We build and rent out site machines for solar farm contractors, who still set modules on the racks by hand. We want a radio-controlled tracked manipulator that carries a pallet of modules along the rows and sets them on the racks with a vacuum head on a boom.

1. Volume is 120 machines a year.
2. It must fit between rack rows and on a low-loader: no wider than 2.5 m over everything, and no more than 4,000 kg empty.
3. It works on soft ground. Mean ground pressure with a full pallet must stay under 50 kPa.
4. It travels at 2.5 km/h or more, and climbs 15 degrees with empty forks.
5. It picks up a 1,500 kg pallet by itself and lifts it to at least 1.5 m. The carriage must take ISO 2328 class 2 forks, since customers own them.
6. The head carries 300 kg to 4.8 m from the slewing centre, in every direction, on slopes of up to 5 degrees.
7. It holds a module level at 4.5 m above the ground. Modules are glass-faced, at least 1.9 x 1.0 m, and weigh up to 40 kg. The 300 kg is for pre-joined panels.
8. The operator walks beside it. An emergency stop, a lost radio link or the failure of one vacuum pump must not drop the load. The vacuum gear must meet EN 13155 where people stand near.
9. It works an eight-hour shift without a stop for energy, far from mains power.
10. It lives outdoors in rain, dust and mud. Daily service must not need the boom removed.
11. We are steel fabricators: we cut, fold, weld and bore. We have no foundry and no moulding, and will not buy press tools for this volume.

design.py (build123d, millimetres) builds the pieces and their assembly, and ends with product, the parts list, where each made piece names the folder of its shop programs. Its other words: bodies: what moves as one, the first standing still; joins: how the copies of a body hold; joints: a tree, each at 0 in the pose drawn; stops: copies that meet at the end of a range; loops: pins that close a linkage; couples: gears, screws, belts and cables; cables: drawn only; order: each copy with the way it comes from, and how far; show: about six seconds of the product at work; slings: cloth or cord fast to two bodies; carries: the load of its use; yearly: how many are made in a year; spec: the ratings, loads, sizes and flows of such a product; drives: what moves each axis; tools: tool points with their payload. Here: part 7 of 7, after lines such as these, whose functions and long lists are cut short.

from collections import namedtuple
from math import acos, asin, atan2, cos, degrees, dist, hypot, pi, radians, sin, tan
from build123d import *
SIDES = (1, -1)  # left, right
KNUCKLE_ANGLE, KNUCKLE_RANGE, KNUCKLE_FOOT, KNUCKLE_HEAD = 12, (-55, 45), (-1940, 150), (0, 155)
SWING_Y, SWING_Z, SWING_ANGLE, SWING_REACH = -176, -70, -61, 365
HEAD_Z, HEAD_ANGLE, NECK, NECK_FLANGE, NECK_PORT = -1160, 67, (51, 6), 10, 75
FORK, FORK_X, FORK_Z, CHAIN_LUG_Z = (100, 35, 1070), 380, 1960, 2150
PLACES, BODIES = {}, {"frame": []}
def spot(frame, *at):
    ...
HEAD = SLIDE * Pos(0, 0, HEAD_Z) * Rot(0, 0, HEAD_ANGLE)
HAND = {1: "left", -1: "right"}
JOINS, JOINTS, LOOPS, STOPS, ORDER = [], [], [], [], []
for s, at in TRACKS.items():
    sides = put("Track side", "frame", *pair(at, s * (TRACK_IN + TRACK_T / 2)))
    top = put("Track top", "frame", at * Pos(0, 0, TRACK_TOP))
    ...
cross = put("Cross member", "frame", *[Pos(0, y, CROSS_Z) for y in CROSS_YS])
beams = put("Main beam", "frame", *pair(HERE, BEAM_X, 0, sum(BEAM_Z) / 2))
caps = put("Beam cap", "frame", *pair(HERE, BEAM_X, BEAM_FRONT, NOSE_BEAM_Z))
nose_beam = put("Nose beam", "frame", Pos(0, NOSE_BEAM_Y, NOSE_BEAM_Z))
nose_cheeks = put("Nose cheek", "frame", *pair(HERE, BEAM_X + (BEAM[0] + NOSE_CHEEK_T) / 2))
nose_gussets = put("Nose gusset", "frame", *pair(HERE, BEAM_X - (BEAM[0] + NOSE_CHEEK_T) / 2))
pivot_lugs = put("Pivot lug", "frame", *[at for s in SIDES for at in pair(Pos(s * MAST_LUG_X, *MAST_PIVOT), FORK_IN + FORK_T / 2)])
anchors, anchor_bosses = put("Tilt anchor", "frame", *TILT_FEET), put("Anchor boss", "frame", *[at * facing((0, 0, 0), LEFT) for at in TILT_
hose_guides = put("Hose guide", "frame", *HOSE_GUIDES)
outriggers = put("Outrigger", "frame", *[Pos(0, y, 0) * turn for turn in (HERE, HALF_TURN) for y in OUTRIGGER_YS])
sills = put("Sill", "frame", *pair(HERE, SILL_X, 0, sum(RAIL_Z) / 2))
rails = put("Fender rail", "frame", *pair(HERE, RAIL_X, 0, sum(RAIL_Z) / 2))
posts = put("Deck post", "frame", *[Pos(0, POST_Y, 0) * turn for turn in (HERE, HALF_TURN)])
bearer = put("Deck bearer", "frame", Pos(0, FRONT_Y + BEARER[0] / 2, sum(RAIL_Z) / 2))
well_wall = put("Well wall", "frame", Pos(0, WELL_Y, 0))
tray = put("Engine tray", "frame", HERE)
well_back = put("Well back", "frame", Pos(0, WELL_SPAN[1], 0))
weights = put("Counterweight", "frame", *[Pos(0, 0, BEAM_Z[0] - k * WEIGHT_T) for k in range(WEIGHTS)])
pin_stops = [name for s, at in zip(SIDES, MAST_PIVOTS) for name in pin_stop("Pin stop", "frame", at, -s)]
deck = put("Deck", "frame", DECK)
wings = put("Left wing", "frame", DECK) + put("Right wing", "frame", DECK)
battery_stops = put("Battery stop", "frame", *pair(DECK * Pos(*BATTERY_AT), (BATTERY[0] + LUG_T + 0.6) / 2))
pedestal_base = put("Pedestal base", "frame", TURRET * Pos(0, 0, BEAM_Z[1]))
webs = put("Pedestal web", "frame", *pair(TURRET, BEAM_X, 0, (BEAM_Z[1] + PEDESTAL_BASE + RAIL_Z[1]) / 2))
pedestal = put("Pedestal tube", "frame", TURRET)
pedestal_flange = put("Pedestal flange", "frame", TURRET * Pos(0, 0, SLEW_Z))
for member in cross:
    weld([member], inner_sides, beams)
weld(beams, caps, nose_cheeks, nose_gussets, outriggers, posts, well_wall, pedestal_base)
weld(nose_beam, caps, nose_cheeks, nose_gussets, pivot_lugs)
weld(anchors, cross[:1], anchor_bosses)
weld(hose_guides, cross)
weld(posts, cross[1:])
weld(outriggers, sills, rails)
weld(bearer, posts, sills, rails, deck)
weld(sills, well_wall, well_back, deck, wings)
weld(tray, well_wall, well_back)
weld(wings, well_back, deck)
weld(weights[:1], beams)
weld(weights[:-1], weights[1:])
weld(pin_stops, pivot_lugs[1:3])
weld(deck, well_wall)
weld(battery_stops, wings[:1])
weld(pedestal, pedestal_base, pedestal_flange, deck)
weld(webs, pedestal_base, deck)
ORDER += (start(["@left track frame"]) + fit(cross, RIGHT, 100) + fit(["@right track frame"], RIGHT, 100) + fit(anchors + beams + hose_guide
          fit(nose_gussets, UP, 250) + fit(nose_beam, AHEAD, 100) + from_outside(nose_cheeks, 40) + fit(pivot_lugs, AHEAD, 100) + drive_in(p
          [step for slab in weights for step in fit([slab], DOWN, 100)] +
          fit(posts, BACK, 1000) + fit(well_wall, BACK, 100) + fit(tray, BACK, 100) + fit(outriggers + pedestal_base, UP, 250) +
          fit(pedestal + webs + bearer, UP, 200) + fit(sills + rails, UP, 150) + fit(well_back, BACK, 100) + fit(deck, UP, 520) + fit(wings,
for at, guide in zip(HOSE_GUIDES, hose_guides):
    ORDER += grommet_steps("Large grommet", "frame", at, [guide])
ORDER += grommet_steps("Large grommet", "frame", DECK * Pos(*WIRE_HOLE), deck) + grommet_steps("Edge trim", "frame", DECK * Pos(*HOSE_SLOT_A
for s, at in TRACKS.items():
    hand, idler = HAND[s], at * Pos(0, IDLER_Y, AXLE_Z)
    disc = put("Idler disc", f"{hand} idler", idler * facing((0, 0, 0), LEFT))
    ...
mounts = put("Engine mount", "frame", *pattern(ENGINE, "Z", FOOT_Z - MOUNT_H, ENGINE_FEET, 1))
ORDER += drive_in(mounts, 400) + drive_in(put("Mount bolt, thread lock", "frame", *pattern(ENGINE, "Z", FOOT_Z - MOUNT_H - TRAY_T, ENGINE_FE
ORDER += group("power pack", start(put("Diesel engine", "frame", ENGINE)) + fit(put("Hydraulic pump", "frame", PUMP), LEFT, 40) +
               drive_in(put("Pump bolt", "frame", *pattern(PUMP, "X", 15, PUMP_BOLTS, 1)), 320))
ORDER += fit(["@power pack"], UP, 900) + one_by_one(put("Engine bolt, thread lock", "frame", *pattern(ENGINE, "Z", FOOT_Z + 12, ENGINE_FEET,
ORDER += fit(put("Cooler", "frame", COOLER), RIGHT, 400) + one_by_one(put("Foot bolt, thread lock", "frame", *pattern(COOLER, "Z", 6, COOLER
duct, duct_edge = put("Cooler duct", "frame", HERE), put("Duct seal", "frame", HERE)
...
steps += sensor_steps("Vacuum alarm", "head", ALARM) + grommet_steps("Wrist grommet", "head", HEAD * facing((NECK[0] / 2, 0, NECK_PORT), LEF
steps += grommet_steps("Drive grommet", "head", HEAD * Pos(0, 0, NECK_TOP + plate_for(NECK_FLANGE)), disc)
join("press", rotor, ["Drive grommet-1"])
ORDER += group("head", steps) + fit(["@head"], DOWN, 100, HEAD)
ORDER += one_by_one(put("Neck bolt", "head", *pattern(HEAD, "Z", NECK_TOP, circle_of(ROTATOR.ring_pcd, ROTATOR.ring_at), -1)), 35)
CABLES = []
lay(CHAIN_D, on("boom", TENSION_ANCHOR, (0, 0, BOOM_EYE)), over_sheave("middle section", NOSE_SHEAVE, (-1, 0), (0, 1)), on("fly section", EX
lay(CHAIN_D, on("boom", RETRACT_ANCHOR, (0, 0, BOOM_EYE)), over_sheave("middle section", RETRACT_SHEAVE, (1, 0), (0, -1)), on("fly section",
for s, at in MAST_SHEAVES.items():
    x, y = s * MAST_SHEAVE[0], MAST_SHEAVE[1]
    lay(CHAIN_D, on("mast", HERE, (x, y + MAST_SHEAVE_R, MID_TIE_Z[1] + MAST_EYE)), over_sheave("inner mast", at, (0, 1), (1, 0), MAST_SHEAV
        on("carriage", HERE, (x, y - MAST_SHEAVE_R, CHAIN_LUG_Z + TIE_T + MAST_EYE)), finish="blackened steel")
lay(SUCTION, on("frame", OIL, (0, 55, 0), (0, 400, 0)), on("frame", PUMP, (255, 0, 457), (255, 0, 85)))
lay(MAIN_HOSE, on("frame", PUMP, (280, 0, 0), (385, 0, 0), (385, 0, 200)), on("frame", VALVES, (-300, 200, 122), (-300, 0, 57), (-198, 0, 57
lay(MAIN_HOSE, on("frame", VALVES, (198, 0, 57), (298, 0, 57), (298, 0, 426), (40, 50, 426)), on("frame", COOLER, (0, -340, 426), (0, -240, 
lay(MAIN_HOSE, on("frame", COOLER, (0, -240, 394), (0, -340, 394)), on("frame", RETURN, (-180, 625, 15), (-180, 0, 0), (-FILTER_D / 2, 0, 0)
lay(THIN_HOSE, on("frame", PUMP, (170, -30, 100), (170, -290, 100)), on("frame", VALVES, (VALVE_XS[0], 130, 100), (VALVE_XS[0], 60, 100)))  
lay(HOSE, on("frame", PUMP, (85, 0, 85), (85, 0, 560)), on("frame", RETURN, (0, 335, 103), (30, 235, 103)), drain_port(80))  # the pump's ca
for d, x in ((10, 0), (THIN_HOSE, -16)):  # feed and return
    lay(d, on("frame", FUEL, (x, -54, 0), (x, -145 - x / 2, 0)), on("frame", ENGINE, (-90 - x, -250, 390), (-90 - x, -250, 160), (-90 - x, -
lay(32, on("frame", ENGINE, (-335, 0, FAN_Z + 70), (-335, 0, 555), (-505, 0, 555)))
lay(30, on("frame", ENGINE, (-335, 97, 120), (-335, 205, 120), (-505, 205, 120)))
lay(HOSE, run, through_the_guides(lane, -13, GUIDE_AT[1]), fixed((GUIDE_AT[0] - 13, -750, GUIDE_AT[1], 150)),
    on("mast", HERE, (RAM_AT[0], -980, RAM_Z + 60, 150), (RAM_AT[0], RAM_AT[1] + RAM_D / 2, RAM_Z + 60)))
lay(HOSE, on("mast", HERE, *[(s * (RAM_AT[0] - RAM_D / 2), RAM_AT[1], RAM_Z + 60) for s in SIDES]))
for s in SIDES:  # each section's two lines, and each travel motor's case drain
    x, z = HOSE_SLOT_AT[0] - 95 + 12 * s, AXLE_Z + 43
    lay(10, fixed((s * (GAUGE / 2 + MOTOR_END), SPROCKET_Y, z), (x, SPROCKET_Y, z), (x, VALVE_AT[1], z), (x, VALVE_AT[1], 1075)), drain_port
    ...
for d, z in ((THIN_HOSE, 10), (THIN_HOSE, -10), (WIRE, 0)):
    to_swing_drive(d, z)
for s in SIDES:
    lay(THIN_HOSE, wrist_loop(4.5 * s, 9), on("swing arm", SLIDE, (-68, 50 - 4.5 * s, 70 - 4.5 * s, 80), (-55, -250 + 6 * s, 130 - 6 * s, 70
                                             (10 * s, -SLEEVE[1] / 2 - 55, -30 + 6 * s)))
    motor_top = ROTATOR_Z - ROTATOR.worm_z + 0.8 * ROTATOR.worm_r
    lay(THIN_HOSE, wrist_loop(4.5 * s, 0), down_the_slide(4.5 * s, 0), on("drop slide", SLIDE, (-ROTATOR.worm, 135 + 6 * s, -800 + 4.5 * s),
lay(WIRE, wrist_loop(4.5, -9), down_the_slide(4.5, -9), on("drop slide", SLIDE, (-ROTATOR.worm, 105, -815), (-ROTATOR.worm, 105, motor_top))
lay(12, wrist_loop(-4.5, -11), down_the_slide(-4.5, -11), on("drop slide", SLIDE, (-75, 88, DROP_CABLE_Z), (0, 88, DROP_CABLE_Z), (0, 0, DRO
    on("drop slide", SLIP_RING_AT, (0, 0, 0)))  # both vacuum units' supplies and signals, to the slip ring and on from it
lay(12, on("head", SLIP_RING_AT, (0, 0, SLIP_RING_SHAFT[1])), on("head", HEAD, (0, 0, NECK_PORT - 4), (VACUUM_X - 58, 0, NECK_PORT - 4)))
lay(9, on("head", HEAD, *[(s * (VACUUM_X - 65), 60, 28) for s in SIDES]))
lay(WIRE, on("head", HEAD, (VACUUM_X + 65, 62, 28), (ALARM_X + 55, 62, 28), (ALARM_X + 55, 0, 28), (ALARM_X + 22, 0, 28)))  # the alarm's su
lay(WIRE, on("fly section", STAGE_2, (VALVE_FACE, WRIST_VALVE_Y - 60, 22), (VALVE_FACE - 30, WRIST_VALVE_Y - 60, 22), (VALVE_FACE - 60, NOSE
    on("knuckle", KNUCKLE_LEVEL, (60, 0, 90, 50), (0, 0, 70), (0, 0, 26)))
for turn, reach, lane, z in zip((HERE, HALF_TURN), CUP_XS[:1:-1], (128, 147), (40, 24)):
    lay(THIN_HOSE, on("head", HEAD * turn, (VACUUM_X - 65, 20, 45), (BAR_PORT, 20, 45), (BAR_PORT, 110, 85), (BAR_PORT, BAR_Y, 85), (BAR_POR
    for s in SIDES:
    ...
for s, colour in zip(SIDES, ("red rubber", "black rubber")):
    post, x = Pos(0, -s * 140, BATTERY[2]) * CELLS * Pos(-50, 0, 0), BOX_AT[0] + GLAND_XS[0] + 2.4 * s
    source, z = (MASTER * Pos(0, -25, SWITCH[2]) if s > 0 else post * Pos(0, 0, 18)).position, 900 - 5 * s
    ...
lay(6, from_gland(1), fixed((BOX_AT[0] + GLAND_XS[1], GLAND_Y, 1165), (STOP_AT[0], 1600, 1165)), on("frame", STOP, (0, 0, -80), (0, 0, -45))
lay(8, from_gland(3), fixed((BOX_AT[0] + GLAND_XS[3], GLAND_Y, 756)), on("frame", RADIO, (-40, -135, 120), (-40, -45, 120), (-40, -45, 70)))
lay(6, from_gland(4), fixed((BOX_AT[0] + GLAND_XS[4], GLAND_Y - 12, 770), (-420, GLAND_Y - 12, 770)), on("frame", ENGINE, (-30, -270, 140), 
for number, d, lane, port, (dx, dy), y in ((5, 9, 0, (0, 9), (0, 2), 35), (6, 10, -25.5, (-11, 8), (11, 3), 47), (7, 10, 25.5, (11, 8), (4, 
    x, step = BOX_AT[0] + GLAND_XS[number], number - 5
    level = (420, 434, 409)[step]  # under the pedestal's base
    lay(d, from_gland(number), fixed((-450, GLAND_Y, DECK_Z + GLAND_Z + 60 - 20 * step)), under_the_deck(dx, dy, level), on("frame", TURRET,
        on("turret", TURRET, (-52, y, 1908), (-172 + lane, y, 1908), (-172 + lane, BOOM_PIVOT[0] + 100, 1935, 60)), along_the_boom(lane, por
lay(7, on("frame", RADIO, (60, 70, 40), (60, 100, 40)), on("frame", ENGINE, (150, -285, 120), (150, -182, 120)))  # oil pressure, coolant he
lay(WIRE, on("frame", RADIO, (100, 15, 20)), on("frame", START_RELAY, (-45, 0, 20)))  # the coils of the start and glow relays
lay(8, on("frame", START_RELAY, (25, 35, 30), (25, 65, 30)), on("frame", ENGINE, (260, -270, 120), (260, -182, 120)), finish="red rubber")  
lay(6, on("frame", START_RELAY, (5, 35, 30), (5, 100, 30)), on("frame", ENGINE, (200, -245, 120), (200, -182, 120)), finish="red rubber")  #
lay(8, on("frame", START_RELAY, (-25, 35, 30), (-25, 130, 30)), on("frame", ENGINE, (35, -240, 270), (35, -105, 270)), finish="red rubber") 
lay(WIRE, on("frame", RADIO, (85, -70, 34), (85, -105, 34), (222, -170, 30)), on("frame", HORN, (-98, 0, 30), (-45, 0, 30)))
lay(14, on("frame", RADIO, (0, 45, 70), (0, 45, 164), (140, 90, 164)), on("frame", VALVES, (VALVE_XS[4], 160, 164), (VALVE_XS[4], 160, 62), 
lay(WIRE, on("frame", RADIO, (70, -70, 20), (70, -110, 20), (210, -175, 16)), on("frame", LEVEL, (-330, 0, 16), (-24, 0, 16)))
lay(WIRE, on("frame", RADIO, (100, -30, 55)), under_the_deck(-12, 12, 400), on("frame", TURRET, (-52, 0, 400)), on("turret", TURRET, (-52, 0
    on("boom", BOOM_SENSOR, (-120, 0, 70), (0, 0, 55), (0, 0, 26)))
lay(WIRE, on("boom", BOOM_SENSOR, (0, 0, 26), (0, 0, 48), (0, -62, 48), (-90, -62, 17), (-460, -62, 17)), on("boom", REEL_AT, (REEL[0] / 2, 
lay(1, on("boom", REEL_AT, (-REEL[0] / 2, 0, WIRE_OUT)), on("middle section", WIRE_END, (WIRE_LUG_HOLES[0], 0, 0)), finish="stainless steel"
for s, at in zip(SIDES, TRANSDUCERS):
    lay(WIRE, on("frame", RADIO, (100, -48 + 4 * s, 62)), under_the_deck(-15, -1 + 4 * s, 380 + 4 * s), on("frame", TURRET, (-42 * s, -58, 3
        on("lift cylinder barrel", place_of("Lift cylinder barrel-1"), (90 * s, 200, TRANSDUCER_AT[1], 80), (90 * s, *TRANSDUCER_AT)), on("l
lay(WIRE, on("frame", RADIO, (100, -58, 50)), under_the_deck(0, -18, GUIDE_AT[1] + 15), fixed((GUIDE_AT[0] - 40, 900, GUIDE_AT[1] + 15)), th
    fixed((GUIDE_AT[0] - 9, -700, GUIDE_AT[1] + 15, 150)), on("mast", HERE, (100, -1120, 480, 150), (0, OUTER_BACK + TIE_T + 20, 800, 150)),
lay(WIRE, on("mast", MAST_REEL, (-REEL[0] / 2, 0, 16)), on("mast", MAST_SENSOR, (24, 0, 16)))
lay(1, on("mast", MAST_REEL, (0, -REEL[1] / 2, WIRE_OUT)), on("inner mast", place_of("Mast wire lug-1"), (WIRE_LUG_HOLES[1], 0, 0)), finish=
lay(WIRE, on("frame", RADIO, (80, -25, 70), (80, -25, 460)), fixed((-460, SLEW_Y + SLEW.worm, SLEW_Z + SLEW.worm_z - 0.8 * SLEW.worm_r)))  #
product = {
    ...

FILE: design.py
    "bodies": BODIES,
    "joins": JOINS,
    "joints": JOINTS,
    "loops": LOOPS,
    "stops": STOPS,
    "couples": [
        *[{"follows": f"{HAND[s]} idler", "drive": f"{HAND[s]} track", "between": [f"Idler disc-{k}", f"Sprocket-{k}"], "belt": f"Rubber track-{k}"} for k, s in enumerate(SIDES, 1)],
        {"follows": "fly section", "drive": "telescope", "ratio": 1, "cable": True},
        {"follows": "carriage", "drive": "mast lift", "ratio": 1, "cable": True},
    ],
    "slings": [["Drag chain-1", "boom", "fly section"]],
    # Rated is at 160 bar, and peak at the port reliefs' 200 bar. A cylinder's torque changes with its lever, and one figure stands for it:
    #   the knuckle has 6000 raised, where its load is greatest, 7500 at mid range and 3900 folded down, where a level head asks 2400
    # The figures of telescope and knuckle are their pull, the weaker way; port reliefs of 130 bar hold their push to 31000 and 50000 N.
    # Only the tracks have brakes; the worms lock themselves, and valves hold the cylinders
    "drives": [
        *[{"joint": f"{HAND[s]} track", "by": [f"Travel motor-{k}", f"Travel hub-{k}"], "rated": 2600, "peak": 3200, "speed": 250, "brake": True} for k, s in enumerate(SIDES, 1)],
        {"joint": "slew", "by": ["Slew housing-1", "Slew ring-1"], "rated": 6000, "peak": 9000, "speed": 9, "brake": True},
        {"joint": "boom lift", "by": ["Lift cylinder barrel-1", "Lift cylinder rod-1"], "rated": 50000, "peak": 62000, "speed": 4, "brake": True},
        {"joint": "telescope", "by": ["Telescope rod-1", "Telescope barrel-1"], "rated": 24000, "peak": 30000, "speed": 100, "brake": True},
        {"joint": "knuckle", "by": ["Knuckle cylinder barrel-1", "Knuckle cylinder rod-1"], "rated": 6000, "peak": 7500, "speed": 10, "brake": True},
        {"joint": "wrist swing", "by": ["Swing housing-1", "Swing ring-1"], "rated": 1500, "peak": 2200, "speed": 10, "brake": True},
        {"joint": "drop", "by": ["Drop cylinder barrel-1", "Drop cylinder rod-1"], "rated": 11000, "peak": 14000, "speed": 100, "brake": True},
        {"joint": "head rotation", "by": ["Rotator housing-1", "Rotator ring-1"], "rated": 450, "peak": 600, "speed": 15, "brake": True},
        {"joint": "mast tilt", "by": ["Tilt cylinder barrel-1", "Tilt cylinder rod-1"], "rated": 18000, "peak": 22000, "speed": 3, "brake": True},
        {"joint": "mast lift", "by": ["Mast ram barrel-1", "Mast ram rod-1"], "rated": 46000, "peak": 57000, "speed": 100, "brake": True},
    ],
    # Load chart, within 75% of tipping down a slope of 5 degrees with the forks down and empty: 300 kg to the full radius of 5350 within 120 degrees of ahead;
    #   over the rear 300 kg to 2900, 165 kg at 4000 and 80 kg at 5350.
    # The receiver's limiter enforces the chart. Slew, boom angle and length, knuckle and swing give it the radius, and the lift cylinder's two pressures
    #   the load. At 90% it sounds the horn; at 100%, or on more than 5 degrees of slope, it stops every move that adds to the overturning, slewing too.
    #   From the mast's height and tilt it also keeps boom and head clear of mast and backrest.
    # Cups: the pumps keep -75 to -80 kPa, and alarm and lift cut-out act at -70. There the eight cups hold 16550 N, 5.6 times 300 kg carried level,
    #   and either circuit alone 8280 N, over twice what 300 kg asks on 5 degrees at a friction of 0.25 (EN 13155). Until that friction is tested,
    #   the limiter is set to 155 kg where people stand near. It lets the drop arm leave plumb only as far as the cups keep that margin.
    "tools": [{"on": "Head plate-1", "at": spot(HEAD, 0, 0, 0), "payload_kg": 300},
              {"on": "Fork-1", "at": spot(FORKS[0], 0, -500, FORK[1]), "payload_kg": 1500}],
    "carries": [{"on": ["Fork-1", "Fork-2"], "newtons": 14715}, {"on": ["Head plate-1"], "newtons": 2943}],

    # Oil, 160 bar, 70 L/min: the pump feeds the valve bank and follows its load signal. The bank's sections drive both tracks (33 L/min each),
    #   mast tilt, mast lift (single acting), boom lift, telescope and slew; one more feeds the wrist valve for knuckle, swing, drop and rotator.
    #   Brakes and holding valves shut when their line has no pressure, and the mast lift's seat valve without current. Oil returns through cooler and filter; pump and travel motors drain to the tank.
    # 12 V from the battery and the alternator: a lead of 50 mm2 through the master switch to the starter, and one back from the block;
    #   from the starter's stud through the start relay's own fuses to the solenoid (40 A) and the glow plugs (50 A);
    #   from the switch's 30 A fuse and the battery's minus post, two of 6 mm2 to the relay board (J1). Glands for two cables have two-hole inserts.
    #   Valve rail, 8 A, fuse F1, then stop relays K1 and K3 in series: without either, all coils (J4, J6) and the fuel solenoid (J5) are dead.
    #   Each relay is held through the hood's stop button (J2) and one of the receiver's two stop contacts (J4), which open on the transmitter's stop
    #   or a lost link. They close again only on its start key, one first and then the other, while the receiver watches the rail for a welded contact.
    #   Receiver rail, 3 A, F2 (J4): the receiver drives the bank's coils, the start relay's two coils and the horn. It reads the inclinometers on deck,
    #   boom and mast, both length sensors, the lift cylinder's transducers, the slew encoder, and the engine's oil pressure and heat.
    #   Lamp rail, 3 A, F3 and relay K2 (J3): one two-core cable to each lamp.
    #   Wrist (J6): the valve rail and CAN to the wrist valve's driver, which reads the knuckle's inclinometer and the swing and rotator encoders,
    #   works the vacuum units' release valves and reads their switches.
    #   Vacuum, not cut by the stop: each unit, 4 A, has its own fuse (F4, F5), plug (J7, J8) and pair of cores, 4 mm2 up the boom and 2.5 mm2 on
    #   to the head, through two 10 A ways of the slip ring; it loses 0.6 V. J7 and J8 take crimp contacts for 4 mm2, and no two of the board's plugs
    #   are alike. Short of -70 kPa in either circuit, or without power, the head's alarm warns, and the boom lifts no further.
    "cables": CABLES,
    "order": ORDER,
    "show": [
        {"move": {"mast lift": -600, "wrist swing": -SWING_ANGLE, "knuckle": -KNUCKLE_ANGLE, "head rotation": -HEAD_ANGLE, "left track": 120, "right track": 120}, "seconds": 1.5},
        {"move": {"boom lift": -4, "knuckle": 4 - KNUCKLE_ANGLE, "drop": 300, "mast tilt": -3}, "seconds": 1},
        {"move": {"boom lift": 14, "knuckle": -14 - KNUCKLE_ANGLE, "drop": -100}, "seconds": 1},
        {"move": {"slew": -75, "telescope": 700, "head rotation": 23}, "seconds": 1.5},
        {"move": {"boom lift": -10, "knuckle": 23, "wrist swing": 45, "drop": 200}, "seconds": 1.5},
    ],
    "spec": {"grams": 3915000, "volts": 12, "use": "vehicle, outdoor"},
}
